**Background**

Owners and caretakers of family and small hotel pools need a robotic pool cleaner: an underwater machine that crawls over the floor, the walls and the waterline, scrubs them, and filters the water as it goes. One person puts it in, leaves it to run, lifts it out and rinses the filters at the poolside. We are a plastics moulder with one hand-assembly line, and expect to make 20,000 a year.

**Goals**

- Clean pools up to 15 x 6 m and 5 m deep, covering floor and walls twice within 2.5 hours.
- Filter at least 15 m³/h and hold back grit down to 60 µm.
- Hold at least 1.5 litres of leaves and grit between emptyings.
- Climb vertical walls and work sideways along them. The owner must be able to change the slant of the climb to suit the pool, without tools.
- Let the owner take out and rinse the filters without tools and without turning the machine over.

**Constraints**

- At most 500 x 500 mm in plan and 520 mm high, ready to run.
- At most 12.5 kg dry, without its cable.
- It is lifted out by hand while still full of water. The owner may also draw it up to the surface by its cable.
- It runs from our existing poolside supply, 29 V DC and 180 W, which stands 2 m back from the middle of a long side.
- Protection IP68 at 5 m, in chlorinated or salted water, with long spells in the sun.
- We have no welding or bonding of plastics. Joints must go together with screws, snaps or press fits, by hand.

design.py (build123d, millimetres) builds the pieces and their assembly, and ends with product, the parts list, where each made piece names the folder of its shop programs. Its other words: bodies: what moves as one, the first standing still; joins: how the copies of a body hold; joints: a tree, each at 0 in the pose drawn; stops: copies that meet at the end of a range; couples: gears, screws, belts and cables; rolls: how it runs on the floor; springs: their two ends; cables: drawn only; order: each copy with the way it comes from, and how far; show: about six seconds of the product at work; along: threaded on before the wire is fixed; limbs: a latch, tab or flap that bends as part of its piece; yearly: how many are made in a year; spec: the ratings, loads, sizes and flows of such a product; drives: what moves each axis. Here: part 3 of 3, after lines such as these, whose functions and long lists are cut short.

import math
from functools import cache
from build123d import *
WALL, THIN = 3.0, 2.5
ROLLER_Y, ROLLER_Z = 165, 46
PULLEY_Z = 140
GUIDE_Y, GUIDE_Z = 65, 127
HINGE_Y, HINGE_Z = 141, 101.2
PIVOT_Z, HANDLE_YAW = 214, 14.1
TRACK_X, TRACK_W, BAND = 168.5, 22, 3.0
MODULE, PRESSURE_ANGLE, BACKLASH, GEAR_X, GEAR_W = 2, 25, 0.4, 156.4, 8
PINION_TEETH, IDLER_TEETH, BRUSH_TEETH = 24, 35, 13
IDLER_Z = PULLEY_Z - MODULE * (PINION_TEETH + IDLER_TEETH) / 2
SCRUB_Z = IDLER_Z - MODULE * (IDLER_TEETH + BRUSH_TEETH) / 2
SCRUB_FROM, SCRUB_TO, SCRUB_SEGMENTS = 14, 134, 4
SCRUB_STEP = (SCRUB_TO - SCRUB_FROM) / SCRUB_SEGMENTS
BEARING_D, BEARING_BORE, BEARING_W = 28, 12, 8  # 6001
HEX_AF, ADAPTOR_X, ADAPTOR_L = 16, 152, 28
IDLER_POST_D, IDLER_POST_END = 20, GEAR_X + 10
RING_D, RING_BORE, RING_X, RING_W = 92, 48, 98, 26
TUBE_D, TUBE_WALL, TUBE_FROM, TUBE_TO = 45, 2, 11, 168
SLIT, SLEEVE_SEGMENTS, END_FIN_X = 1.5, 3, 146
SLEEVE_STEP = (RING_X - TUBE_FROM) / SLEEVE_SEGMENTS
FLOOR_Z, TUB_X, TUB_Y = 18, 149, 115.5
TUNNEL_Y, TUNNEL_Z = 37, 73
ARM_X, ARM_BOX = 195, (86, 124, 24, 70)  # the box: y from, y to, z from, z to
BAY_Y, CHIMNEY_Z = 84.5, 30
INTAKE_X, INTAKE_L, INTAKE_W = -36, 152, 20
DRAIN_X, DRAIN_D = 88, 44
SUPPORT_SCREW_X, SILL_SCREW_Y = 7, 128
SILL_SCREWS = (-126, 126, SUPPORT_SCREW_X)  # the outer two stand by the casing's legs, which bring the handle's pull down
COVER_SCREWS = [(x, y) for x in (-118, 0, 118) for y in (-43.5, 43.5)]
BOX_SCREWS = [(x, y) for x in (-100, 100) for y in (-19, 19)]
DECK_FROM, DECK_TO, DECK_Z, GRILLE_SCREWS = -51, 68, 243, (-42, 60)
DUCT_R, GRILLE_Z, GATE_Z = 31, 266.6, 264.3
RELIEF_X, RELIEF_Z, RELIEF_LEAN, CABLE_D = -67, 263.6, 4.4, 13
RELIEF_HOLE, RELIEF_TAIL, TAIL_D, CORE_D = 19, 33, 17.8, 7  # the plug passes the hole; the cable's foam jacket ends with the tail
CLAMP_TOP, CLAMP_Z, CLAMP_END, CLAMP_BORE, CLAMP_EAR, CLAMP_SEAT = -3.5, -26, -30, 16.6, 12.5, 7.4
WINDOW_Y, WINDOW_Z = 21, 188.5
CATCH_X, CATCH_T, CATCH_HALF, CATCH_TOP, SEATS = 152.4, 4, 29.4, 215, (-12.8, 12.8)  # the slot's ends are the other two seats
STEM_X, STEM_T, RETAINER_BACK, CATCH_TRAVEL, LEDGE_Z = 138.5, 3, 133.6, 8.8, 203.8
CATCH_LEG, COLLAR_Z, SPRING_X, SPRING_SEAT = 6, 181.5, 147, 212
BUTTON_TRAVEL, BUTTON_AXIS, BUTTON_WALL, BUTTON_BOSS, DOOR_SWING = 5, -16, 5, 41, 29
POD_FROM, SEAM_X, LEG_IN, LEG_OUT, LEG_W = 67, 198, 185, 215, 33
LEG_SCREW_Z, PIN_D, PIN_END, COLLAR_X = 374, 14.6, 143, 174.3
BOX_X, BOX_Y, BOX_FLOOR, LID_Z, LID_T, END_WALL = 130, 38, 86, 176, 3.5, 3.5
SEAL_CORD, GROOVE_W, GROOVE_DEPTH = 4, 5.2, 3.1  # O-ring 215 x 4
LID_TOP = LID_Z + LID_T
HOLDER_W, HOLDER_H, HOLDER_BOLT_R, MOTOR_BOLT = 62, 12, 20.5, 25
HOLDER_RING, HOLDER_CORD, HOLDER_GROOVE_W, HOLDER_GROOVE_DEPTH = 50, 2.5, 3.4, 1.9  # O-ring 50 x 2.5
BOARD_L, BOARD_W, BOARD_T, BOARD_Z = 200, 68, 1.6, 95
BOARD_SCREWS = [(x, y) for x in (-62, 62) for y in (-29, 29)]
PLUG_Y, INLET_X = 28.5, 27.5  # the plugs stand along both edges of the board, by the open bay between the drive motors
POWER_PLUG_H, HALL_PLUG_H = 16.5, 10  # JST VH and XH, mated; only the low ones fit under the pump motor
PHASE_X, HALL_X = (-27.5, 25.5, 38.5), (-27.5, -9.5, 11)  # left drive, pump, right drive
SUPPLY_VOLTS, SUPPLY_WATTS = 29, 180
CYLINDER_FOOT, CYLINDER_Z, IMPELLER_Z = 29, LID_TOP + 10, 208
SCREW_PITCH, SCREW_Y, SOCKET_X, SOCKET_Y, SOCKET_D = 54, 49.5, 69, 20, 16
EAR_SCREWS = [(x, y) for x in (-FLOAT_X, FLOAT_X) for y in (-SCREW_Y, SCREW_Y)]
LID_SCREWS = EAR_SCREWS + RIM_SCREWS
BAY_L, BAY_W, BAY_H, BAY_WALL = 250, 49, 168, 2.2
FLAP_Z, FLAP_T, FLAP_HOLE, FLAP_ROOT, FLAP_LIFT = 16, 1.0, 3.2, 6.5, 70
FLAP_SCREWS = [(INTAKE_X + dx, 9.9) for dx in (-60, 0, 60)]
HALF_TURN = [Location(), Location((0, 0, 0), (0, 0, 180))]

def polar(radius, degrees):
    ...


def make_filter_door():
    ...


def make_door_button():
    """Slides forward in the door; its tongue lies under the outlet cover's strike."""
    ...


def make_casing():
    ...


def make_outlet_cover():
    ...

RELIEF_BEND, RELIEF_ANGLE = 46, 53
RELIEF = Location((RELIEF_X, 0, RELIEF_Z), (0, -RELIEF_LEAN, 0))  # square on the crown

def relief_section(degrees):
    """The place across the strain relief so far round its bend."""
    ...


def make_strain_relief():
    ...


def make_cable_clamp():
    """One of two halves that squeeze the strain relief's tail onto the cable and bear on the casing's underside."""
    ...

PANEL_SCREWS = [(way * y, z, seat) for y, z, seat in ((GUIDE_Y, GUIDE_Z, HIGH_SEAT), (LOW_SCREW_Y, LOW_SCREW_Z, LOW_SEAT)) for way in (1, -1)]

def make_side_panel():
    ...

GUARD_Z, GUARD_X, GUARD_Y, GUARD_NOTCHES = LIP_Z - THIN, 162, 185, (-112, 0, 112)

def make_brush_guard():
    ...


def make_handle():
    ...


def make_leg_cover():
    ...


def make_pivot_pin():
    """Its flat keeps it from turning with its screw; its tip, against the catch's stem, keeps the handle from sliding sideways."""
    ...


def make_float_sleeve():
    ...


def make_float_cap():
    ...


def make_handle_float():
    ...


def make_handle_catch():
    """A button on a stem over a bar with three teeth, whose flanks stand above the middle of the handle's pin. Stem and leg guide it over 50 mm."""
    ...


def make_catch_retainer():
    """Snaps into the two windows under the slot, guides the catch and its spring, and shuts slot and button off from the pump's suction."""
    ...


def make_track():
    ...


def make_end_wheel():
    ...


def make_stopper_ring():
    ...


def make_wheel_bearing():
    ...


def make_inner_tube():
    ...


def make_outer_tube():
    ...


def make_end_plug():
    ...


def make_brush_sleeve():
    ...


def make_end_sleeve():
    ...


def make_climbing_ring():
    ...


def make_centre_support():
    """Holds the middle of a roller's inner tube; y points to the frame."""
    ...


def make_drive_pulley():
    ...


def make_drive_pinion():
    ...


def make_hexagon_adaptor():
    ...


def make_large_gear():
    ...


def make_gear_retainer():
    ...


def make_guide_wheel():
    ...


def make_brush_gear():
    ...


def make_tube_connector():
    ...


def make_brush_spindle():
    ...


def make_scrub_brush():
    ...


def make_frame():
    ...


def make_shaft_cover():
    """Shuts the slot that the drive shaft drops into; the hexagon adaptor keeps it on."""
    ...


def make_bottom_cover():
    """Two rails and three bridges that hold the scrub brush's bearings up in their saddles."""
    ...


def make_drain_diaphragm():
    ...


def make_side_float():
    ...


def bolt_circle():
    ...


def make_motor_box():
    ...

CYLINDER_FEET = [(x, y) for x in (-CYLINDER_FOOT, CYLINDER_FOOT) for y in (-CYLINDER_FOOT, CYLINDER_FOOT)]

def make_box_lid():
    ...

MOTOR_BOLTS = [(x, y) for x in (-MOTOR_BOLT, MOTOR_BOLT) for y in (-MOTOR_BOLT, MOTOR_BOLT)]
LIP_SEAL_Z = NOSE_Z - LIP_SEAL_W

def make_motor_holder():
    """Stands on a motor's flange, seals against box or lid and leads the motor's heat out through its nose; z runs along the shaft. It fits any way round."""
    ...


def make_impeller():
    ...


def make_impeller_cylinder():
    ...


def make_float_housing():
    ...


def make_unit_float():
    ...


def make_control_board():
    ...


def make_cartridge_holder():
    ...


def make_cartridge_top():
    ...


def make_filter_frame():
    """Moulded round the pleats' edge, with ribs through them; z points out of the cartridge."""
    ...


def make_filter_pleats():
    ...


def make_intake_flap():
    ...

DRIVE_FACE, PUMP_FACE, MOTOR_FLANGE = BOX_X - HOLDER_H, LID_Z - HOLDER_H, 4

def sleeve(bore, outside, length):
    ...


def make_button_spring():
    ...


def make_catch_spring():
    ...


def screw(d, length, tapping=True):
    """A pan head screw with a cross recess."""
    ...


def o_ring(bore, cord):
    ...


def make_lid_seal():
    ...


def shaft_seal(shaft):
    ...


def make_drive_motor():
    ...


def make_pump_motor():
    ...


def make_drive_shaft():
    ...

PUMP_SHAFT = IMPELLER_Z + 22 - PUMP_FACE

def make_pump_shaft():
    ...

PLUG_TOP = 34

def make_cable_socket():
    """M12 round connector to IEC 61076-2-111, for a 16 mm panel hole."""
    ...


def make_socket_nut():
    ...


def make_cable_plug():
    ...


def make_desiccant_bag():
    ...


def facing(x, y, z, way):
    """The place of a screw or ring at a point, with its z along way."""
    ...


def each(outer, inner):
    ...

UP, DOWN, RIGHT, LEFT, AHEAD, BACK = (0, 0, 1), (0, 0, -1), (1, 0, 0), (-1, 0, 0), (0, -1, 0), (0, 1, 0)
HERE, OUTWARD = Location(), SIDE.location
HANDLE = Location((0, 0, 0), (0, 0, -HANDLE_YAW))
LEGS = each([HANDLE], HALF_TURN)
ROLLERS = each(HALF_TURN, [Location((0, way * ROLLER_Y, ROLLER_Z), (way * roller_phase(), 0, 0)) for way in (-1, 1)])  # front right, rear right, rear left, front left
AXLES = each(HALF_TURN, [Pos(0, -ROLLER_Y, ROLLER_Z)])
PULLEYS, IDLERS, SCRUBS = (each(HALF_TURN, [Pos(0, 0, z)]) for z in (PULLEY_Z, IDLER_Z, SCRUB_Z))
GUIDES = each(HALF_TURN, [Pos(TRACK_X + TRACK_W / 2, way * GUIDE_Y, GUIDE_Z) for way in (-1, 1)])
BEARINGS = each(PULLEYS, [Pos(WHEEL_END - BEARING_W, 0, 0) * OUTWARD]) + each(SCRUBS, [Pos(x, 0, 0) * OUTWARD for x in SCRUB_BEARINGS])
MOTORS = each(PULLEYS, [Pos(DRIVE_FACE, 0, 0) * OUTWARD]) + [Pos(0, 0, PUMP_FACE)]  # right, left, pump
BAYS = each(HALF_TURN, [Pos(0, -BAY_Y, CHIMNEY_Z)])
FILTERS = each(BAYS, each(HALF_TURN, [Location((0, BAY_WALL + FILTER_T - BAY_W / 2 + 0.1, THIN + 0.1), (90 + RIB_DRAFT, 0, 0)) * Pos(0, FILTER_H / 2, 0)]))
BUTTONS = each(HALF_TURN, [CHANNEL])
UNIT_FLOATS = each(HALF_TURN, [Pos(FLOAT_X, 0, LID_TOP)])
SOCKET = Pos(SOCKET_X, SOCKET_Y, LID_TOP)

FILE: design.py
CLAMPS = each([RELIEF], HALF_TURN)

if __name__ == "__main__":
    assembly = Compound(children=[
        HERE * make_frame(),  # Frame-1
        HERE * make_casing(),  # Casing-1
        HERE * make_outlet_cover(),  # Outlet cover-1
        *[facing(x, 0, DECK_Z + 2 * THIN, UP) * screw(4, 12) for x in GRILLE_SCREWS],  # Outlet screw
        RELIEF * make_strain_relief(),  # Strain relief-1
        *[place * make_cable_clamp() for place in CLAMPS],  # Cable clamp
        *[place * facing(-CLAMP_EAR, -CLAMP_SEAT, CLAMP_Z, AHEAD) * screw(4, 16) for place in CLAMPS],  # Clamp screw
        *[turn * make_filter_door() for turn in HALF_TURN],  # Filter door
        *[place * make_door_button() for place in BUTTONS],  # Door button
        *[place * facing(0, -BUTTON_WALL - THIN, BUTTON_AXIS, AHEAD) * make_button_spring() for place in BUTTONS],  # Button spring
        *[place * facing(0, -BUTTON_WALL, BUTTON_AXIS, BACK) * screw(4, 45) for place in BUTTONS],  # Button screw
        *[turn * make_handle_catch() for turn in HALF_TURN],  # Handle catch
        *[turn * make_catch_retainer() for turn in HALF_TURN],  # Catch retainer
        *[turn * Pos(SPRING_X, 0, WINDOW_Z + THIN / 2) * make_catch_spring() for turn in HALF_TURN],  # Catch spring
        HANDLE * make_handle(),  # Handle-1
        *[place * make_leg_cover() for place in LEGS],  # Leg cover
        *[place * Pos(0, 0, PIVOT_Z) * make_pivot_pin() for place in LEGS],  # Pivot pin
        *[place * make_float_sleeve() for place in LEGS],  # Float sleeve
        *[place * make_float_cap() for place in LEGS],  # Float cap
        *[place * make_handle_float() for place in LEGS],  # Handle float
        *[place * facing(SEAM_X + THIN, 0, z, RIGHT) * screw(5, 16) for place in LEGS for z in (PIVOT_Z, LEG_SCREW_Z)],  # Leg screw
        *[turn * make_side_panel() for turn in HALF_TURN],  # Side panel
        *[turn * facing(seat, y, z, RIGHT) * screw(5, 12) for turn in HALF_TURN for y, z, seat in PANEL_SCREWS],  # Panel screw
        *[turn * Pos(TUB_X - 0.5, way * sum(ARM_BOX[:2]) / 2, sum(ARM_BOX[2:]) / 2) * make_side_float() for turn in HALF_TURN for way in (-1, 1)],  # Side float
        *[turn * make_brush_guard() for turn in HALF_TURN],  # Brush guard
        *[turn * facing(x, -SILL_SCREW_Y, GUARD_Z - THIN, DOWN) * screw(5, 16) for turn in HALF_TURN for x in SILL_SCREWS[:2]],  # Sill screw
        *[turn * facing(SUPPORT_SCREW_X, -SILL_SCREW_Y, GUARD_Z - 2 * THIN, DOWN) * screw(5, 20) for turn in HALF_TURN],  # Support screw
        *[turn * Pos(TRACK_X, 0, 0) * make_track() for turn in HALF_TURN],  # Track
        *[place * make_inner_tube() for place in AXLES],  # Inner tube
        *[place * make_centre_support() for place in AXLES],  # Centre support
        *[place * make_end_plug() for place in ROLLERS],  # End plug
        *[place * make_end_wheel() for place in ROLLERS],  # End wheel
        *[place * make_stopper_ring() for place in ROLLERS],  # Stopper ring
        *[place * make_wheel_bearing() for place in ROLLERS],  # Wheel bearing
        *[place * make_outer_tube() for place in ROLLERS],  # Outer tube
        *[place * Pos(TUBE_FROM + k * SLEEVE_STEP, 0, 0) * make_brush_sleeve() for place in ROLLERS for k in range(SLEEVE_SEGMENTS)],  # Brush sleeve
        *[place * make_end_sleeve() for place in ROLLERS],  # End sleeve
        *[place * Pos(RING_X, 0, 0) * make_climbing_ring() for place in ROLLERS],  # Climbing ring
        *[place * make_guide_wheel() for place in GUIDES],  # Guide wheel
        *[place * make_drive_pulley() for place in PULLEYS],  # Drive pulley
        *[place * make_drive_pinion() for place in PULLEYS],  # Drive pinion
        *[place * Pos(ADAPTOR_X, 0, 0) * make_hexagon_adaptor() for place in PULLEYS],  # Hexagon adaptor
        *[place * sleeve(BEARING_BORE, 17.1, BEARING_W) for place in BEARINGS],  # Bearing inner ring

        *[place * sleeve(17.7, BEARING_D, BEARING_W) for place in BEARINGS],  # Bearing outer ring
        *[place * make_large_gear() for place in IDLERS],  # Large gear
        *[place * Pos(IDLER_POST_END, 0, 0) * make_gear_retainer() for place in IDLERS],  # Gear retainer
        *[place * facing(IDLER_POST_END + THIN, 0, 0, RIGHT) * screw(5, 16) for place in IDLERS],  # Retainer screw
        *[place * make_brush_gear() for place in SCRUBS],  # Brush gear
        *[place * make_brush_spindle() for place in SCRUBS],  # Brush spindle
        *[place * make_tube_connector() for place in SCRUBS],  # Tube connector
        *[place * Pos(SCRUB_FROM + k * SCRUB_STEP, 0, 0) * make_scrub_brush() for place in SCRUBS for k in range(SCRUB_SEGMENTS)],  # Scrub brush
        HERE * make_bottom_cover(),  # Bottom cover-1
        *[facing(x, y, FLOOR_Z - THIN, DOWN) * screw(5, 16) for x, y in COVER_SCREWS],  # Bottom screw
        *[turn * Pos(DRAIN_X, -BAY_Y, FLOOR_Z) * make_drain_diaphragm() for turn in HALF_TURN],  # Drain diaphragm
        *[turn * make_shaft_cover() for turn in HALF_TURN],  # Shaft cover
        HERE * make_motor_box(),  # Motor box-1
        *[facing(x, y, TUNNEL_Z, DOWN) * screw(5, 16) for x, y in BOX_SCREWS],  # Box screw
        HERE * make_box_lid(),  # Box lid-1
        Pos(0, 0, LID_Z - GROOVE_DEPTH + SEAL_CORD / 2) * make_lid_seal(),  # Lid seal-1
        *[facing(x, y, LID_TOP + THIN * ((x, y) in EAR_SCREWS), UP) * screw(4, 16) for x, y in LID_SCREWS],  # Lid screw
        *[place * make_motor_holder() for place in MOTORS],  # Motor holder
        *[place * Pos(0, 0, HOLDER_H - HOLDER_GROOVE_DEPTH + HOLDER_CORD / 2) * o_ring(HOLDER_RING, HOLDER_CORD) for place in MOTORS],  # Holder O-ring
        *[place * facing(x, y, -MOTOR_FLANGE, DOWN) * screw(4, 10, False) for place in MOTORS for x, y in MOTOR_BOLTS],  # Motor screw
        *[place * Pos(x, y, HOLDER_H + wall) * screw(4, 10, False) for place, wall in zip(MOTORS, (END_WALL, END_WALL, LID_T)) for x, y in bolt_circle()],  # Holder screw
        *[place * make_drive_motor() for place in MOTORS[:2]],  # Drive motor
        *[place * make_drive_shaft() for place in MOTORS[:2]],  # Drive shaft
        *[place * Pos(0, 0, LIP_SEAL_Z) * shaft_seal(10) for place in MOTORS[:2]],  # Drive shaft seal
        MOTORS[2] * make_pump_motor(),  # Pump motor-1
        MOTORS[2] * make_pump_shaft(),  # Pump shaft-1
        MOTORS[2] * Pos(0, 0, LIP_SEAL_Z) * shaft_seal(8),  # Pump shaft seal-1
        Pos(0, 0, IMPELLER_Z) * make_impeller(),  # Impeller-1
        Pos(0, 0, IMPELLER_Z + 25) * screw(4, 10, False),  # Impeller screw, thread lock-1
        HERE * make_impeller_cylinder(),  # Impeller cylinder-1
        *[Pos(x, y, CYLINDER_Z + THIN) * screw(4, 12) for x, y in CYLINDER_FEET],  # Cylinder screw
        *[place * make_float_housing() for place in UNIT_FLOATS],  # Float housing
        *[place * make_unit_float() for place in UNIT_FLOATS],  # Unit float
        SOCKET * make_cable_socket(),  # Cable socket-1
        SOCKET * Pos(0, 0, -LID_T - 5) * make_socket_nut(),  # Socket nut-1
        SOCKET * make_cable_plug(),  # Cable plug-1
        Pos(0, 0, BOARD_Z) * make_control_board(),  # Control board-1
        *[Pos(x, y, BOARD_Z + BOARD_T) * screw(3, 8) for x, y in BOARD_SCREWS],  # Board screw
        Pos(117, 0, BOX_FLOOR + WALL) * make_desiccant_bag(),  # Desiccant bag-1
        *[place * make_cartridge_holder() for place in BAYS],  # Cartridge holder
        *[place * Pos(0, 0, BAY_H) * make_cartridge_top() for place in BAYS],  # Cartridge top
        *[place * Pos(0, 0, FLAP_Z) * make_intake_flap() for place in BAYS],  # Intake flap
        *[place * Pos(x, y, FLAP_Z + FLAP_T) * screw(3, 8) for place in BAYS for x, y in FLAP_SCREWS],  # Flap screw
        *[place * make_filter_frame() for place in FILTERS],  # Filter frame
        *[place * make_filter_pleats() for place in FILTERS],  # Filter pleats
    ])


# ---------------------------------------------------------------- product
def copies(name, *numbers):
    return [f"{name}-{n}" for n in numbers]


def numbered(n, *names):
    return [f"{name}-{n}" for name in names]


def three(name, n):
    return copies(name, *range(3 * n - 2, 3 * n + 1))


def four(name, n):
    return copies(name, *range(4 * n - 3, 4 * n + 1))


def made(name, material, finish, **more):
    return {name: {"folder": name.lower().replace(" ", "_"), "material": material, "finish": finish, **more}}


def put(names, way=None, travel=40, **more):
    return {"put": [names] if isinstance(names, str) else names, **({"from": list(way), "travel": travel} if way else {}), **more}


def scaled(way, by):
    return [by * v for v in way]


BLUE, WHITE, GREY, PALE, IVORY, BLACK = (f"{colour} plastic" for colour in ("#2a78dc", "#f4f6f9", "#8e969c", "#dfe3e6", "#efead8", "#1c1d20"))
TAPPERS = {"Outlet screw": "4x12", "Button screw": "4x45", "Leg screw": "5x16", "Panel screw": "5x12", "Sill screw": "5x16", "Support screw": "5x20",
           "Retainer screw": "5x16", "Bottom screw": "5x16", "Box screw": "5x16", "Lid screw": "4x16", "Clamp screw": "4x16",
           "Cylinder screw": "4x12", "Board screw": "3x8", "Flap screw": "3x8"}
DRIVE_UNIT = "brushless DC gear motor 24 V 25 W, 56 mm, 50:1, 2.5 N m at 80 rpm, with Hall encoder"
PUMP_UNIT = "brushless motor 24 V 60 W, 59 mm, 0.2 N m at 2800 rpm, with Hall encoder and winding thermistor"
WET_BEARING = "ball bearing 6001, 12 x 28 x 8, acetal rings and glass balls, for running in water"
SIDES = {1: ("right", RIGHT), 2: ("left", LEFT)}
CORNERS = {1: ("front right", 1, -1), 2: ("rear right", 1, 1), 3: ("rear left", -1, 1), 4: ("front left", -1, -1)}
ENDS = {1: ("front", AHEAD), 2: ("rear", BACK)}
ROLLER_PIECES = ("End wheel", "Stopper ring", "Wheel bearing", "Outer tube", "End sleeve", "Climbing ring")
ALONG_HANDLE = (*polar(1, -HANDLE_YAW), 0)
HANDLE_SWING = 92

pieces = {
    **made("Frame", "ABS", IVORY), **made("Casing", "ASA", BLUE), **made("Outlet cover", "ASA", BLUE), **made("Strain relief", "rubber EPDM", "black rubber"),
    **made("Filter door", "ASA", WHITE), **made("Door button", "acetal (POM)", GREY), **made("Button spring", "stainless steel 304", "stainless steel"),
    **made("Handle catch", "acetal (POM)", GREY), **made("Catch retainer", "acetal (POM)", GREY), **made("Catch spring", "stainless steel 304", "stainless steel"),
    **made("Handle", "ASA", BLUE), **made("Leg cover", "ASA", BLUE), **made("Pivot pin", "PA6-GF30", GREY), **made("Float sleeve", "ASA", BLUE),
    **made("Float cap", "ASA", BLUE), **made("Handle float", "foam", "white foam"), **made("Side panel", "ASA", BLUE), **made("Side float", "foam", "white foam"),
    **made("Brush guard", "PP", "#a6adb3 plastic"), **made("Track", "TPU", "#aeb5b8 rubber"), **made("Inner tube", "PVC", GREY),
    **made("Centre support", "acetal (POM)", PALE), **made("End plug", "acetal (POM)", IVORY), **made("End wheel", "acetal (POM)", PALE),
    **made("Stopper ring", "acetal (POM)", PALE), **made("Wheel bearing", "acetal (POM)", PALE), **made("Outer tube", "PVC", GREY),
    **made("Brush sleeve", "TPE", "#b4b9bb rubber"), **made("End sleeve", "TPE", "#b4b9bb rubber"),
    **made("Climbing ring", "foam", "#f3f0ec foam"), **made("Guide wheel", "acetal (POM)", WHITE), **made("Drive pulley", "acetal (POM)", WHITE),
    **made("Drive pinion", "acetal (POM)", WHITE), **made("Hexagon adaptor", "sintered stainless steel", "stainless steel"), **made("Large gear", "acetal (POM)", IVORY),
    **made("Gear retainer", "acetal (POM)", WHITE), **made("Brush gear", "acetal (POM)", WHITE), **made("Brush spindle", "PVC", WHITE),
    **made("Tube connector", "acetal (POM)", WHITE), **made("Scrub brush", "TPE", "#d9d6bd rubber"), **made("Bottom cover", "ABS", IVORY),
    **made("Drain diaphragm", "rubber EPDM", "black rubber"), **made("Shaft cover", "ABS", IVORY), **made("Motor box", "PP-GF30", BLACK), **made("Box lid", "PP-GF30", BLACK),
    **made("Motor holder", "aluminium A380", "black paint"), **made("Cable clamp", "PA6-GF30", BLACK), **made("Impeller", "PP-GF30", IVORY),
    **made("Impeller cylinder", "PP-GF30", BLACK), **made("Float housing", "PP", GREY), **made("Unit float", "foam", "white foam"),
    **made("Control board", "FR4", "green"), **made("Cartridge holder", "PP", GREY), **made("Cartridge top", "PP", GREY),
    **made("Intake flap", "rubber EPDM", "grey rubber"), **made("Filter frame", "PP", PALE),
    **{name: {"bought": f"TAPPING {size}", "finish": "stainless steel"} for name, size in TAPPERS.items()},
    **{name: {"bought": "ISO7045 M4x10", "finish": "stainless steel"} for name in ("Motor screw", "Holder screw", "Impeller screw, thread lock")},
    "Bearing inner ring": {"bought": WET_BEARING, "material": "acetal (POM)", "finish": WHITE, "grams": 2},
    "Bearing outer ring": {"bought": WET_BEARING, "material": "acetal (POM)", "finish": WHITE, "grams": 4},
    "Holder O-ring": {"bought": f"ORING {HOLDER_RING}x{HOLDER_CORD}"},
    "Lid seal": {"bought": "O-ring 215 x 4 NBR, 50 Shore A", "material": "rubber NBR", "finish": "black rubber", "grams": 10},
    "Drive shaft seal": {"bought": "twin-lip shaft seal 10 x 19 x 7 NBR, stainless spring", "material": "rubber NBR", "finish": "black rubber", "grams": 3},
    "Pump shaft seal": {"bought": "twin-lip shaft seal 8 x 19 x 7 NBR, stainless spring", "material": "rubber NBR", "finish": "black rubber", "grams": 3},
    "Drive motor": {"bought": DRIVE_UNIT, "finish": "aluminium", "grams": 900},
    "Drive shaft": {"bought": DRIVE_UNIT, "material": "stainless steel 316", "finish": "stainless steel", "grams": 45},
    "Pump motor": {"bought": PUMP_UNIT, "finish": "black paint", "grams": 680},
    "Pump shaft": {"bought": PUMP_UNIT, "material": "stainless steel 316", "finish": "stainless steel", "grams": 30,
                   "threads": [{"male": False, "d": 4, "pitch": 0.7, "from": [0, 0, PUMP_SHAFT], "to": [0, 0, PUMP_SHAFT - 10]}]},
    "Cable socket": {"bought": "keyed three-pin M12 power socket IP68 63 V 12 A for an M16 panel hole, with its seal", "material": "PA6-GF30", "finish": BLACK, "grams": 10,
                     "threads": [{"male": True, "d": SOCKET_D, "pitch": 1.5, "from": [0, 0, -1], "to": [0, 0, -9]}, {"male": True, "d": 12, "pitch": 1, "from": [0, 0, 4], "to": [0, 0, 13]}]},
    "Socket nut": {"bought": "lock nut M16 x 1.5, nylon", "material": "PA6", "finish": BLACK, "grams": 1,
                   "threads": [{"male": False, "d": SOCKET_D, "pitch": 1.5, "from": [0, 0, 0], "to": [0, 0, 5]}]},
    "Cable plug": {"bought": "keyed three-pin M12 power plug IP68 63 V 12 A with screw collar, on 18 m of floating cable", "material": "PA6-GF30", "finish": WHITE, "grams": 12,
                   "threads": [{"male": False, "d": 12, "pitch": 1, "from": [0, 0, 5], "to": [0, 0, 13]}]},
    "Desiccant bag": {"bought": "silica gel bag 10 g", "finish": "#c89a5c paper", "grams": 11},
    "Filter pleats": {"bought": "pleated polyester filter medium 50 micron, 242 x 162", "material": "fabric", "finish": "white fabric", "grams": 32},
}

bodies, joints, couples, joins, stops, springs = {"frame": ["Frame-1"]}, [], [], [], [], []


def joint(name, members, at, axis, on="frame", kind="hinge", **more):
    bodies[name] = members
    joints.append({"name": name, "type": kind, "on": on, "moves": name, "at": list(at), "axis": list(axis), **more})


for n, (side, out) in SIDES.items():
    way = out[0]
    joint(f"{side} drive", numbered(n, "Drive shaft", "Hexagon adaptor", "Drive pinion", "Drive pulley", "Bearing outer ring"), (way * BOX_X, 0, PULLEY_Z), RIGHT)
    joint(f"{side} large gear", [f"Large gear-{n}"], (way * (GEAR_X + 4), 0, IDLER_Z), RIGHT)
    joint(f"{side} scrub brush", numbered(n, "Brush gear", "Brush spindle", "Tube connector") + four("Scrub brush", n) + copies("Bearing inner ring", 2 * n + 1, 2 * n + 2),
          (way * SCRUB_TO, 0, SCRUB_Z), RIGHT)
    joint(f"{side} catch", [f"Handle catch-{n}"], (way * CATCH_X, 0, PIVOT_Z), DOWN, kind="slide", range=[0, CATCH_TRAVEL])
    couples += [{"follows": f"{side} large gear", "drive": f"{side} drive", "ratio": -PINION_TEETH / IDLER_TEETH, "between": numbered(n, "Large gear", "Drive pinion")},
                {"follows": f"{side} scrub brush", "drive": f"{side} large gear", "ratio": -IDLER_TEETH / BRUSH_TEETH, "between": numbered(n, "Brush gear", "Large gear")}]
    stops += [{"joint": f"{side} catch", "at": end, "between": [f"Handle catch-{n}", "Casing-1"]} for end in (0, CATCH_TRAVEL)]
    springs.append({"copy": f"Catch spring-{n}", "from": ["frame", [way * SPRING_X, 0, WINDOW_Z + THIN / 2]], "to": [f"{side} catch", [way * SPRING_X, 0, SPRING_SEAT]]})
    joins += [[f"Catch retainer-{n}", "Casing-1", "snap"], [f"Bearing outer ring-{n}", f"Drive pulley-{n}", "press"], [*numbered(n, "Drive shaft seal", "Motor holder"), "press"],
              *([copy, f"Brush spindle-{n}", "press"] for copy in numbered(n, "Brush gear", "Tube connector") + four("Scrub brush", n)),
              [f"Bearing inner ring-{2 * n + 1}", f"Tube connector-{n}", "press"], [f"Bearing inner ring-{2 * n + 2}", f"Brush gear-{n}", "press"]]

for n, (corner, x, y) in CORNERS.items():
    side = 1 if x > 0 else 2
    joint(f"{corner} roller", numbered(n, *ROLLER_PIECES) + three("Brush sleeve", n), (x * RING_X, y * ROLLER_Y, ROLLER_Z), RIGHT)
    joint(f"{corner} guide", [f"Guide wheel-{n}"], (x * (TRACK_X + TRACK_W / 2), y * GUIDE_Y, GUIDE_Z), RIGHT)
    belt = {"drive": f"{SIDES[side][0]} drive", "belt": f"Track-{side}"}
    couples += [{"follows": f"{corner} roller", "between": [f"End wheel-{n}", f"Drive pulley-{side}"], **belt},
                {"follows": f"{corner} guide", "between": [f"Guide wheel-{n}", f"Drive pulley-{side}"], "crossed": True, **belt}]
    joins += [[*numbered(n, name, "Outer tube"), "snap"] for name in ("End wheel", "Wheel bearing")]
    joins += [[copy, f"Outer tube-{n}", "press"] for copy in (*three("Brush sleeve", n), f"End sleeve-{n}")]  # stretched on
    joins += [[*numbered(n, "Climbing ring", "End sleeve"), "press"], [*numbered(n, "Filter frame", "Filter pleats"), "overmould"]]

for n, (end, out) in ENDS.items():
    on_button = lambda y, z=BUTTON_AXIS: list((BUTTONS[n - 1] * Pos(0, -y, z)).position)
    joint(f"{end} door", numbered(n, "Filter door", "Button screw", "Button spring"), (0, out[1] * HINGE_Y, HINGE_Z), (-out[1], 0, 0),
          range=[0, DOOR_SWING], after={f"{end} button": BUTTON_TRAVEL}, holds_by="hand")
    joint(f"{end} button", [f"Door button-{n}"], on_button(15, 0), Vector(on_button(1)) - Vector(on_button(0)), on=f"{end} door", kind="slide", range=[0, BUTTON_TRAVEL])
    joint(f"{end} cartridge", numbered(n, "Cartridge holder", "Cartridge top", "Intake flap") + three("Flap screw", n)
          + copies("Filter frame", 2 * n - 1, 2 * n) + copies("Filter pleats", 2 * n - 1, 2 * n),
          (0, out[1] * BAY_Y, CHIMNEY_Z), UP, kind="slide", range=[0, 260], comes_out=True, holds_by="hand",
          after={f"{end} button": BUTTON_TRAVEL, f"{end} door": DOOR_SWING, "handle": out[1] * 60})
    stops += [{"joint": f"{end} cartridge", "at": 0, "between": [f"Cartridge holder-{n}", "Frame-1"]},
              {"joint": f"{end} door", "at": DOOR_SWING, "between": numbered(n, "Filter door", "Brush guard")},
              {"joint": f"{end} door", "at": 0, "between": [f"Filter door-{n}", "Casing-1"]},
              {"joint": f"{end} button", "at": 0, "between": numbered(n, "Door button", "Button screw")},
              {"joint": f"{end} button", "at": BUTTON_TRAVEL, "between": numbered(n, "Door button", "Filter door")}]
    springs.append({"copy": f"Button spring-{n}", "from": [f"{end} door", on_button(BUTTON_BOSS)], "to": [f"{end} button", on_button(BUTTON_WALL + THIN)]})
    joins += [[f"Drain diaphragm-{n}", "Frame-1", "snap"], [*numbered(n, "Cartridge top", "Cartridge holder"), "snap"]]

joint("impeller", ["Pump shaft-1", "Impeller-1", "Impeller screw, thread lock-1"], (0, 0, LID_Z), DOWN)  # turning clockwise from above, it drives the water up
joint("handle", ["Handle-1", *copies("Leg screw", 1, 2, 3, 4), *(copy for n in SIDES for copy in numbered(n, "Leg cover", "Pivot pin", "Float sleeve", "Float cap", "Handle float"))],
      (0, 0, PIVOT_Z), ALONG_HANDLE, range=[-HANDLE_SWING, HANDLE_SWING], holds_by="load")
stops += [{"joint": "handle", "at": way * HANDLE_SWING, "between": ["Handle-1", f"Filter door-{n}"]} for n, way in ((1, 1), (2, -1))]
joins += [["Strain relief-1", "Casing-1", "press"], *([half, "Strain relief-1", "clamp"] for half in copies("Cable clamp", 1, 2)),
          ["Pump shaft seal-1", "Motor holder-3", "press"], ["Desiccant bag-1", "Motor box-1", "rests"]]


def motor_group(n, case, shaft, seal, out):
    return {"group": f"motor {n}", "steps": [put(f"Motor holder-{n}"), put(seal, out, 15), put([case, shaft], scaled(out, -1), 75),
                                             put(four("Motor screw", n), scaled(out, -1), 20), put(f"Holder O-ring-{n}", out, 70)]}


def roller_half(n):
    out = (CORNERS[n][1], 0, 0)
    return [{"group": f"ring {n}", "steps": [put(f"End sleeve-{n}"), put(f"Climbing ring-{n}", scaled(out, -1), 30)]},
            {"group": f"roller half {n}", "steps": [put(f"Outer tube-{n}"), put(f"Wheel bearing-{n}", scaled(out, -1), 20), *(put(copy, out, 160) for copy in three("Brush sleeve", n)),
                                                    put(f"@ring {n}", out, 75), put(f"Stopper ring-{n}", out, 25), put(f"End wheel-{n}", out, 30)]}]


order = [motor_group(n, *numbered(n, "Drive motor", "Drive shaft", "Drive shaft seal"), out) for n, (side, out) in SIDES.items()]
order += [
    motor_group(3, "Pump motor-1", "Pump shaft-1", "Pump shaft seal-1", UP),
    {"group": "lid", "steps": [
        put("Box lid-1"), put("@motor 3", DOWN, 70), put(four("Holder screw", 3), UP, 20), put("Cable socket-1", UP, 15), put("Socket nut-1", DOWN, 10),
        put("Impeller-1", UP, 30), put("Impeller screw, thread lock-1", UP, 15), put("Impeller cylinder-1", UP, 55), put(four("Cylinder screw", 1), UP, 20)]},
    {"group": "motor unit", "steps": [
        put("Motor box-1"), put("Control board-1", UP, 90), put(four("Board screw", 1), UP, 90), put("Desiccant bag-1", UP, 95),
        *(step for n, (side, out) in SIDES.items() for step in (put(f"@motor {n}", path=[scaled(out, -47), [0, 0, 80]]), put(four("Holder screw", n), out, 45))),
        put("Lid seal-1", UP, 10), put("@lid", UP, 75),  # its three leads are plugged in first, in the open bay between the drive motors
        put(copies("Unit float", 1, 2), UP, 10), put(copies("Float housing", 1, 2), UP, 25), put(copies("Lid screw", *range(1, len(LID_SCREWS) + 1)), UP, 20)]},
    {"group": "handle", "steps": [put("Handle-1"), *(put(f"{name}-{n}", scaled(ALONG_HANDLE, out[0]), 140) for n, (side, out) in SIDES.items() for name in ("Float sleeve", "Handle float", "Float cap"))]},
]
for n, (end, out) in ENDS.items():
    inward = list(Vector((BUTTONS[n - 1] * Pos(0, 1, 0)).position) - BUTTONS[n - 1].position)
    order += [{"group": f"door {n}", "steps": [put(f"Filter door-{n}"), put(f"Button spring-{n}", inward, 45), put(f"Door button-{n}", inward, 40), put(f"Button screw-{n}", inward, 55)]},
              *({"group": f"filter {k}", "steps": [put(f"Filter pleats-{k}"), put(f"Filter frame-{k}", list(Plane(FILTERS[k - 1]).z_dir), 12)]} for k in (2 * n - 1, 2 * n)),
              {"group": f"cartridge {n}", "steps": [put(f"Cartridge holder-{n}"), put(f"Intake flap-{n}", UP, 160), put(three("Flap screw", n), UP, 165),
                                                    *(put(f"@filter {k}", list((FILTERS[k - 1] * Pos(0, 1, 0)).position - FILTERS[k - 1].position), 170) for k in (2 * n - 1, 2 * n)),
                                                    put(f"Cartridge top-{n}", UP, 30)]},
              *(group for k in ((1, 4), (2, 3))[n - 1] for group in roller_half(k)),
              {"group": f"roller {n}", "steps": [put(f"Inner tube-{n}"), put(f"Centre support-{n}", RIGHT, 200),
                                                 *(step for k in ((1, 4), (2, 3))[n - 1] for step in (put(f"@roller half {k}", (CORNERS[k][1], 0, 0), 190), put(f"End plug-{k}", (CORNERS[k][1], 0, 0), 30)))]}]
for n, (side, out) in SIDES.items():
    bearing = lambda k: numbered(k, "Bearing inner ring", "Bearing outer ring")
    order += [{"group": f"brush gear {n}", "steps": [put(f"Brush gear-{n}"), put(bearing(2 * n + 2), scaled(out, -1), 30)]},
              {"group": f"scrub brush {n}", "steps": [put(f"Brush spindle-{n}"), *(put(copy, out, 125) for copy in four("Scrub brush", n)), put(f"Tube connector-{n}", scaled(out, -1), 20),
                                                      put(bearing(2 * n + 1), scaled(out, -1), 15), put(f"@brush gear {n}", out, 20)]},
              {"group": f"catch {n}", "steps": [put(f"Catch retainer-{n}"), put(f"Catch spring-{n}", UP, 55), put(f"Handle catch-{n}", UP, 65)]}]
order += [
    {"group": "top", "steps": [
        put("Casing-1"), put("Cable plug-1", path=[[0, 0, 12], [RELIEF_X - SOCKET_X, -SOCKET_Y, 0], [0, 0, 100]]),  # through the strain relief's hole; its collar is screwed down through a door
        put("Strain relief-1", list(Plane(RELIEF).z_dir), 40), *(put(f"Cable clamp-{n}", path=[scaled(out, 5), [0, 20 * out[1], -6]]) for n, (end, out) in ENDS.items()),
        *(put(f"Clamp screw-{n}", out, 25) for n, (end, out) in ENDS.items()),
        *(put(f"@door {n}", turn={"at": [0, out[1] * HINGE_Y, HINGE_Z], "axis": [-out[1], 0, 0], "angle": 60}, path=[[0, 0, -9], scaled(out, 90)]) for n, (end, out) in ENDS.items()),
        put("Outlet cover-1", UP, 30), put(copies("Outlet screw", 1, 2), UP, 30), put("@handle", UP, 60),
        *(step for n, (side, out) in SIDES.items() for step in (put(f"Pivot pin-{n}", scaled(ALONG_HANDLE, -out[0]), 65), put(f"@catch {n}", scaled(out, -1), 40),
                                                                put(f"Leg cover-{n}", scaled(ALONG_HANDLE, out[0]), 25), put(copies("Leg screw", 2 * n - 1, 2 * n), scaled(ALONG_HANDLE, out[0]), 35)))]},
    put("Frame-1"), put(copies("Drain diaphragm", 1, 2), DOWN, 15), put("@motor unit", UP, 110), put(four("Box screw", 1), DOWN, 70),
    *(put(f"Shaft cover-{n}", out, 35) for n, (side, out) in SIDES.items()),
    put("@scrub brush 1", DOWN, 60), put("@scrub brush 2", DOWN, 60), put("Bottom cover-1", DOWN, 25), put(copies("Bottom screw", *range(1, 7)), DOWN, 20),
    put("@cartridge 1", UP, 160), put("@cartridge 2", UP, 160), put("@top", UP, 180),
    *(step for n, (end, out) in ENDS.items() for step in (put(f"Brush guard-{n}", path=[[0, 0, -2], scaled(out, 90)]), put(copies("Sill screw", 2 * n - 1, 2 * n), DOWN, 90),
                                                          put(f"@roller {n}", DOWN, 100), put(f"Support screw-{n}", DOWN, 90))),
]
for n, (side, out) in SIDES.items():
    order += [put(f"Large gear-{n}", out, 50), put(f"Gear retainer-{n}", out, 40), put(f"Retainer screw-{n}", out, 50), put(f"Hexagon adaptor-{n}", out, 50),
              put(f"Drive pinion-{n}", out, 50), put(f"Drive pulley-{n}", out, 40), put(numbered(n, "Bearing inner ring", "Bearing outer ring"), out, 20),
              put(copies("Guide wheel", 2 * n - 1, 2 * n), out, 40), put(f"Track-{n}", in_place="wound"),  # the endless track is stretched over the flanges
              put(copies("Side float", 2 * n - 1, 2 * n), out, 60),
              put(f"Side panel-{n}", out, 50), put(four("Panel screw", n), out, 60)]


def lead(d, finish, *points):
    return {"d": d, "finish": finish, "through": [["frame", list(at), list(way)] for at, way in points]}


def motor_lead(d, finish, way, plug_x, side, plug_z):
    """From a drive motor's back to its plug, round the pump motor where the plug lies further in."""
    start = (way * DRIVE_BACK, side * 22, plug_z + 24)
    aim = (-way * 6.5, side * 8, -8) if abs(plug_x) > 20 else (-way, side * 0.8, 0)
    entry = (way * 0.7, 0, -1) if abs(plug_x) > DRIVE_BACK else (0, -side * 0.2 * (abs(plug_x) < 20), -1)
    return lead(d, finish, (start, aim), ((plug_x, side * PLUG_Y, plug_z), entry))


def pump_lead(d, finish, plug_x, side, lane, plug_z, reach):
    """With a loop beside a drive motor, 210 long, so that the lid can be laid next to the box."""
    way, y, low = -side, side * lane, plug_z + 16.5
    return lead(d, finish, ((way * 17, side * 24.1, PULLEY_Z + 10), (way, side, 0)), ((way * 42, y, PULLEY_Z + 11), (way, 0, 0)), ((way * reach, y, low + 28), (way, 0, 0)),
                ((way * (reach + 14), y, low + 14), DOWN), ((way * reach, y, low), (-way, 0, 0)), ((plug_x + way * 17, y, low), (-way, 0, 0)), ((plug_x, side * PLUG_Y, plug_z), (0, -side * 0.2, -1)))


def in_relief(degrees, along=0):
    """The cable's place and way in the strain relief's bend."""
    spot = Plane(RELIEF * relief_section(degrees) * Pos(0, 0, along))
    return spot.origin, spot.z_dir


POWER_PLUG_Z, HALL_PLUG_Z = BOARD_Z + BOARD_T + POWER_PLUG_H, BOARD_Z + BOARD_T + HALL_PLUG_H
DRIVE_BACK, LOOM_Y = DRIVE_FACE - 84, BOX_Y - 2.5

# Rails
#   29 V, 6.2 A from the poolside supply, which shuts down on overload: floating cable, 12 A plug and socket, loom to J1; then a 6.3 A fuse, a surge diode and a reverse-polarity transistor
#   12 V, 0.5 A from a step-down converter on the board: gates, Hall sensors and the line's transceiver
#   3.3 V, 0.1 A from a regulator on the board: controller, gyro and accelerometer
# Drivers and inputs: a DRV8312 (3.5 A, 6.5 A peak) for each motor; the currents are those in the windings
#   Left drive motor, 1.3 A, 2.6 A peak: bridge U7, which limits at 2.8 A (5.4 N m); three-core lead to J3, Hall sensors by a five-core lead to J4
#   Pump motor, 3.1 A, 6.1 A peak while it starts: bridge U8, which limits at 6.3 A; three-core lead to J5, Hall sensors and thermistor by a six-core lead to J6
#   Right drive motor: bridge U9, three-core lead to J7, Hall sensors to J8
#   The supply gives 4.7 A at rated load. A motor reaches its peak only when slow or stalled, where its chopping bridge draws less than at rated load;
#   the controller reads the supply's current to 9 A and slows the pump above 6 A
#   The cable's third core is a 12 V LIN line, which bears the 1.3 V lost in the return core; the supply's button stops the robot by cutting the 29 V. There are no brakes.
cables = [
    lead(CABLE_D, "#12559c rubber", in_relief(0, -RELIEF_TAIL - 2.5), in_relief(0), in_relief(RELIEF_ANGLE / 2), in_relief(RELIEF_ANGLE),
         ((-135, -5, 311), (-1, -0.1, -0.02)), ((-235, -10, 289), (-1, 0, -0.38)), ((-420, -10, 204), (-1, 0, -0.48))),
    lead(CORE_D, "black rubber", ((SOCKET_X, SOCKET_Y, LID_TOP + PLUG_TOP), UP), ((49, 34, 236), (-0.8, 0.6, 0)), ((10, 47, 222), (-1, 0, -0.45)), ((-36, 41, 208), (-1, -0.45, 0)),
         ((-57, 21, 207), (-0.4, -1, 0)), in_relief(0, -RELIEF_TAIL - 2.5)),  # the cable without its foam jacket lies slack between plug and clamp
    lead(4, "red rubber", ((SOCKET_X, SOCKET_Y + 3, LID_TOP - 9), (-0.5, 0.7, -0.8)), ((44, LOOM_Y, PULLEY_Z + 22), LEFT), ((-45, LOOM_Y, PULLEY_Z + 22), LEFT), ((-60, LOOM_Y, PULLEY_Z + 6), DOWN),
         ((-45, LOOM_Y, PULLEY_Z - 10), RIGHT), ((6, LOOM_Y, PULLEY_Z - 10), RIGHT), ((INLET_X, PLUG_Y, POWER_PLUG_Z), (0, -0.4, -1))),
    *(motor_lead(4, "black rubber", way, PHASE_X[k], -1, POWER_PLUG_Z) for way, k in ((-1, 0), (1, 2))),
    *(motor_lead(3, "grey rubber", way, HALL_X[k], 1, HALL_PLUG_Z) for way, k in ((-1, 0), (1, 2))),
    pump_lead(4, "black rubber", PHASE_X[1], -1, BOX_Y - 3.5, POWER_PLUG_Z, 98), pump_lead(3, "grey rubber", HALL_X[1], 1, BOX_Y - 6.5, HALL_PLUG_Z, 92),
]

product = {
    "name": "Robotic pool cleaner (underwater tracked robot)",
    "yearly": 20000,
    "pieces": pieces, "bodies": bodies, "joins": joins, "joints": joints, "couples": couples, "stops": stops, "springs": springs,
    "drives": [*({"joint": f"{side} drive", "by": numbered(n, "Drive motor", "Drive shaft"), "rated": 2.5, "peak": 5, "speed": 480} for n, (side, out) in SIDES.items()),
               {"joint": "impeller", "by": ["Pump motor-1", "Pump shaft-1"], "rated": 0.2, "peak": 0.4, "speed": 16800}],
    "limbs": [{"name": f"{end} flap", "of": f"Intake flap-{n}", "box": [[INTAKE_X - INTAKE_L, -11, -1], [INTAKE_X + INTAKE_L, FLAP_ROOT, 3]],
               "at": list((BAYS[n - 1] * Pos(INTAKE_X, FLAP_ROOT, FLAP_Z + FLAP_T / 2)).position), "axis": [out[1], 0, 0], "range": [0, FLAP_LIFT]} for n, (end, out) in ENDS.items()],
    "rolls": {"along": list(AHEAD), "wheels": [[f"{corner} roller", f"Climbing ring-{n}"] for n, (corner, x, y) in CORNERS.items()], "driven_by": "front right roller"},  # each motor drives its side's two rollers, and it steers by their difference
    "cables": cables,
    "order": order,
    "show": [{"move": {"right drive": 540, "left drive": 540, "impeller": 3600}, "seconds": 2.2, "steady": True},
             {"move": {"right drive": 0, "left drive": 0, "impeller": 7200}, "seconds": 2, "steady": True},
             {"move": {"handle": -60, "front button": BUTTON_TRAVEL}, "seconds": 0.7},
             {"move": {"front door": DOOR_SWING}, "seconds": 0.6},
             {"move": {"front cartridge": 150}, "seconds": 0.8}],
    "spec": {"grams": 11000,
             "volts": SUPPLY_VOLTS, "watts": SUPPLY_WATTS, "ip": 68, "depth_m": 5,
             "flows": [{"of": "water", "in": list((BAYS[n - 1] * Pos(INTAKE_X, 0, -8)).position), "out": [0, DUCT_R - 4, GRILLE_Z - 1], "open": {f"{end} flap": FLAP_LIFT}} for n, (end, out) in ENDS.items()]},
}
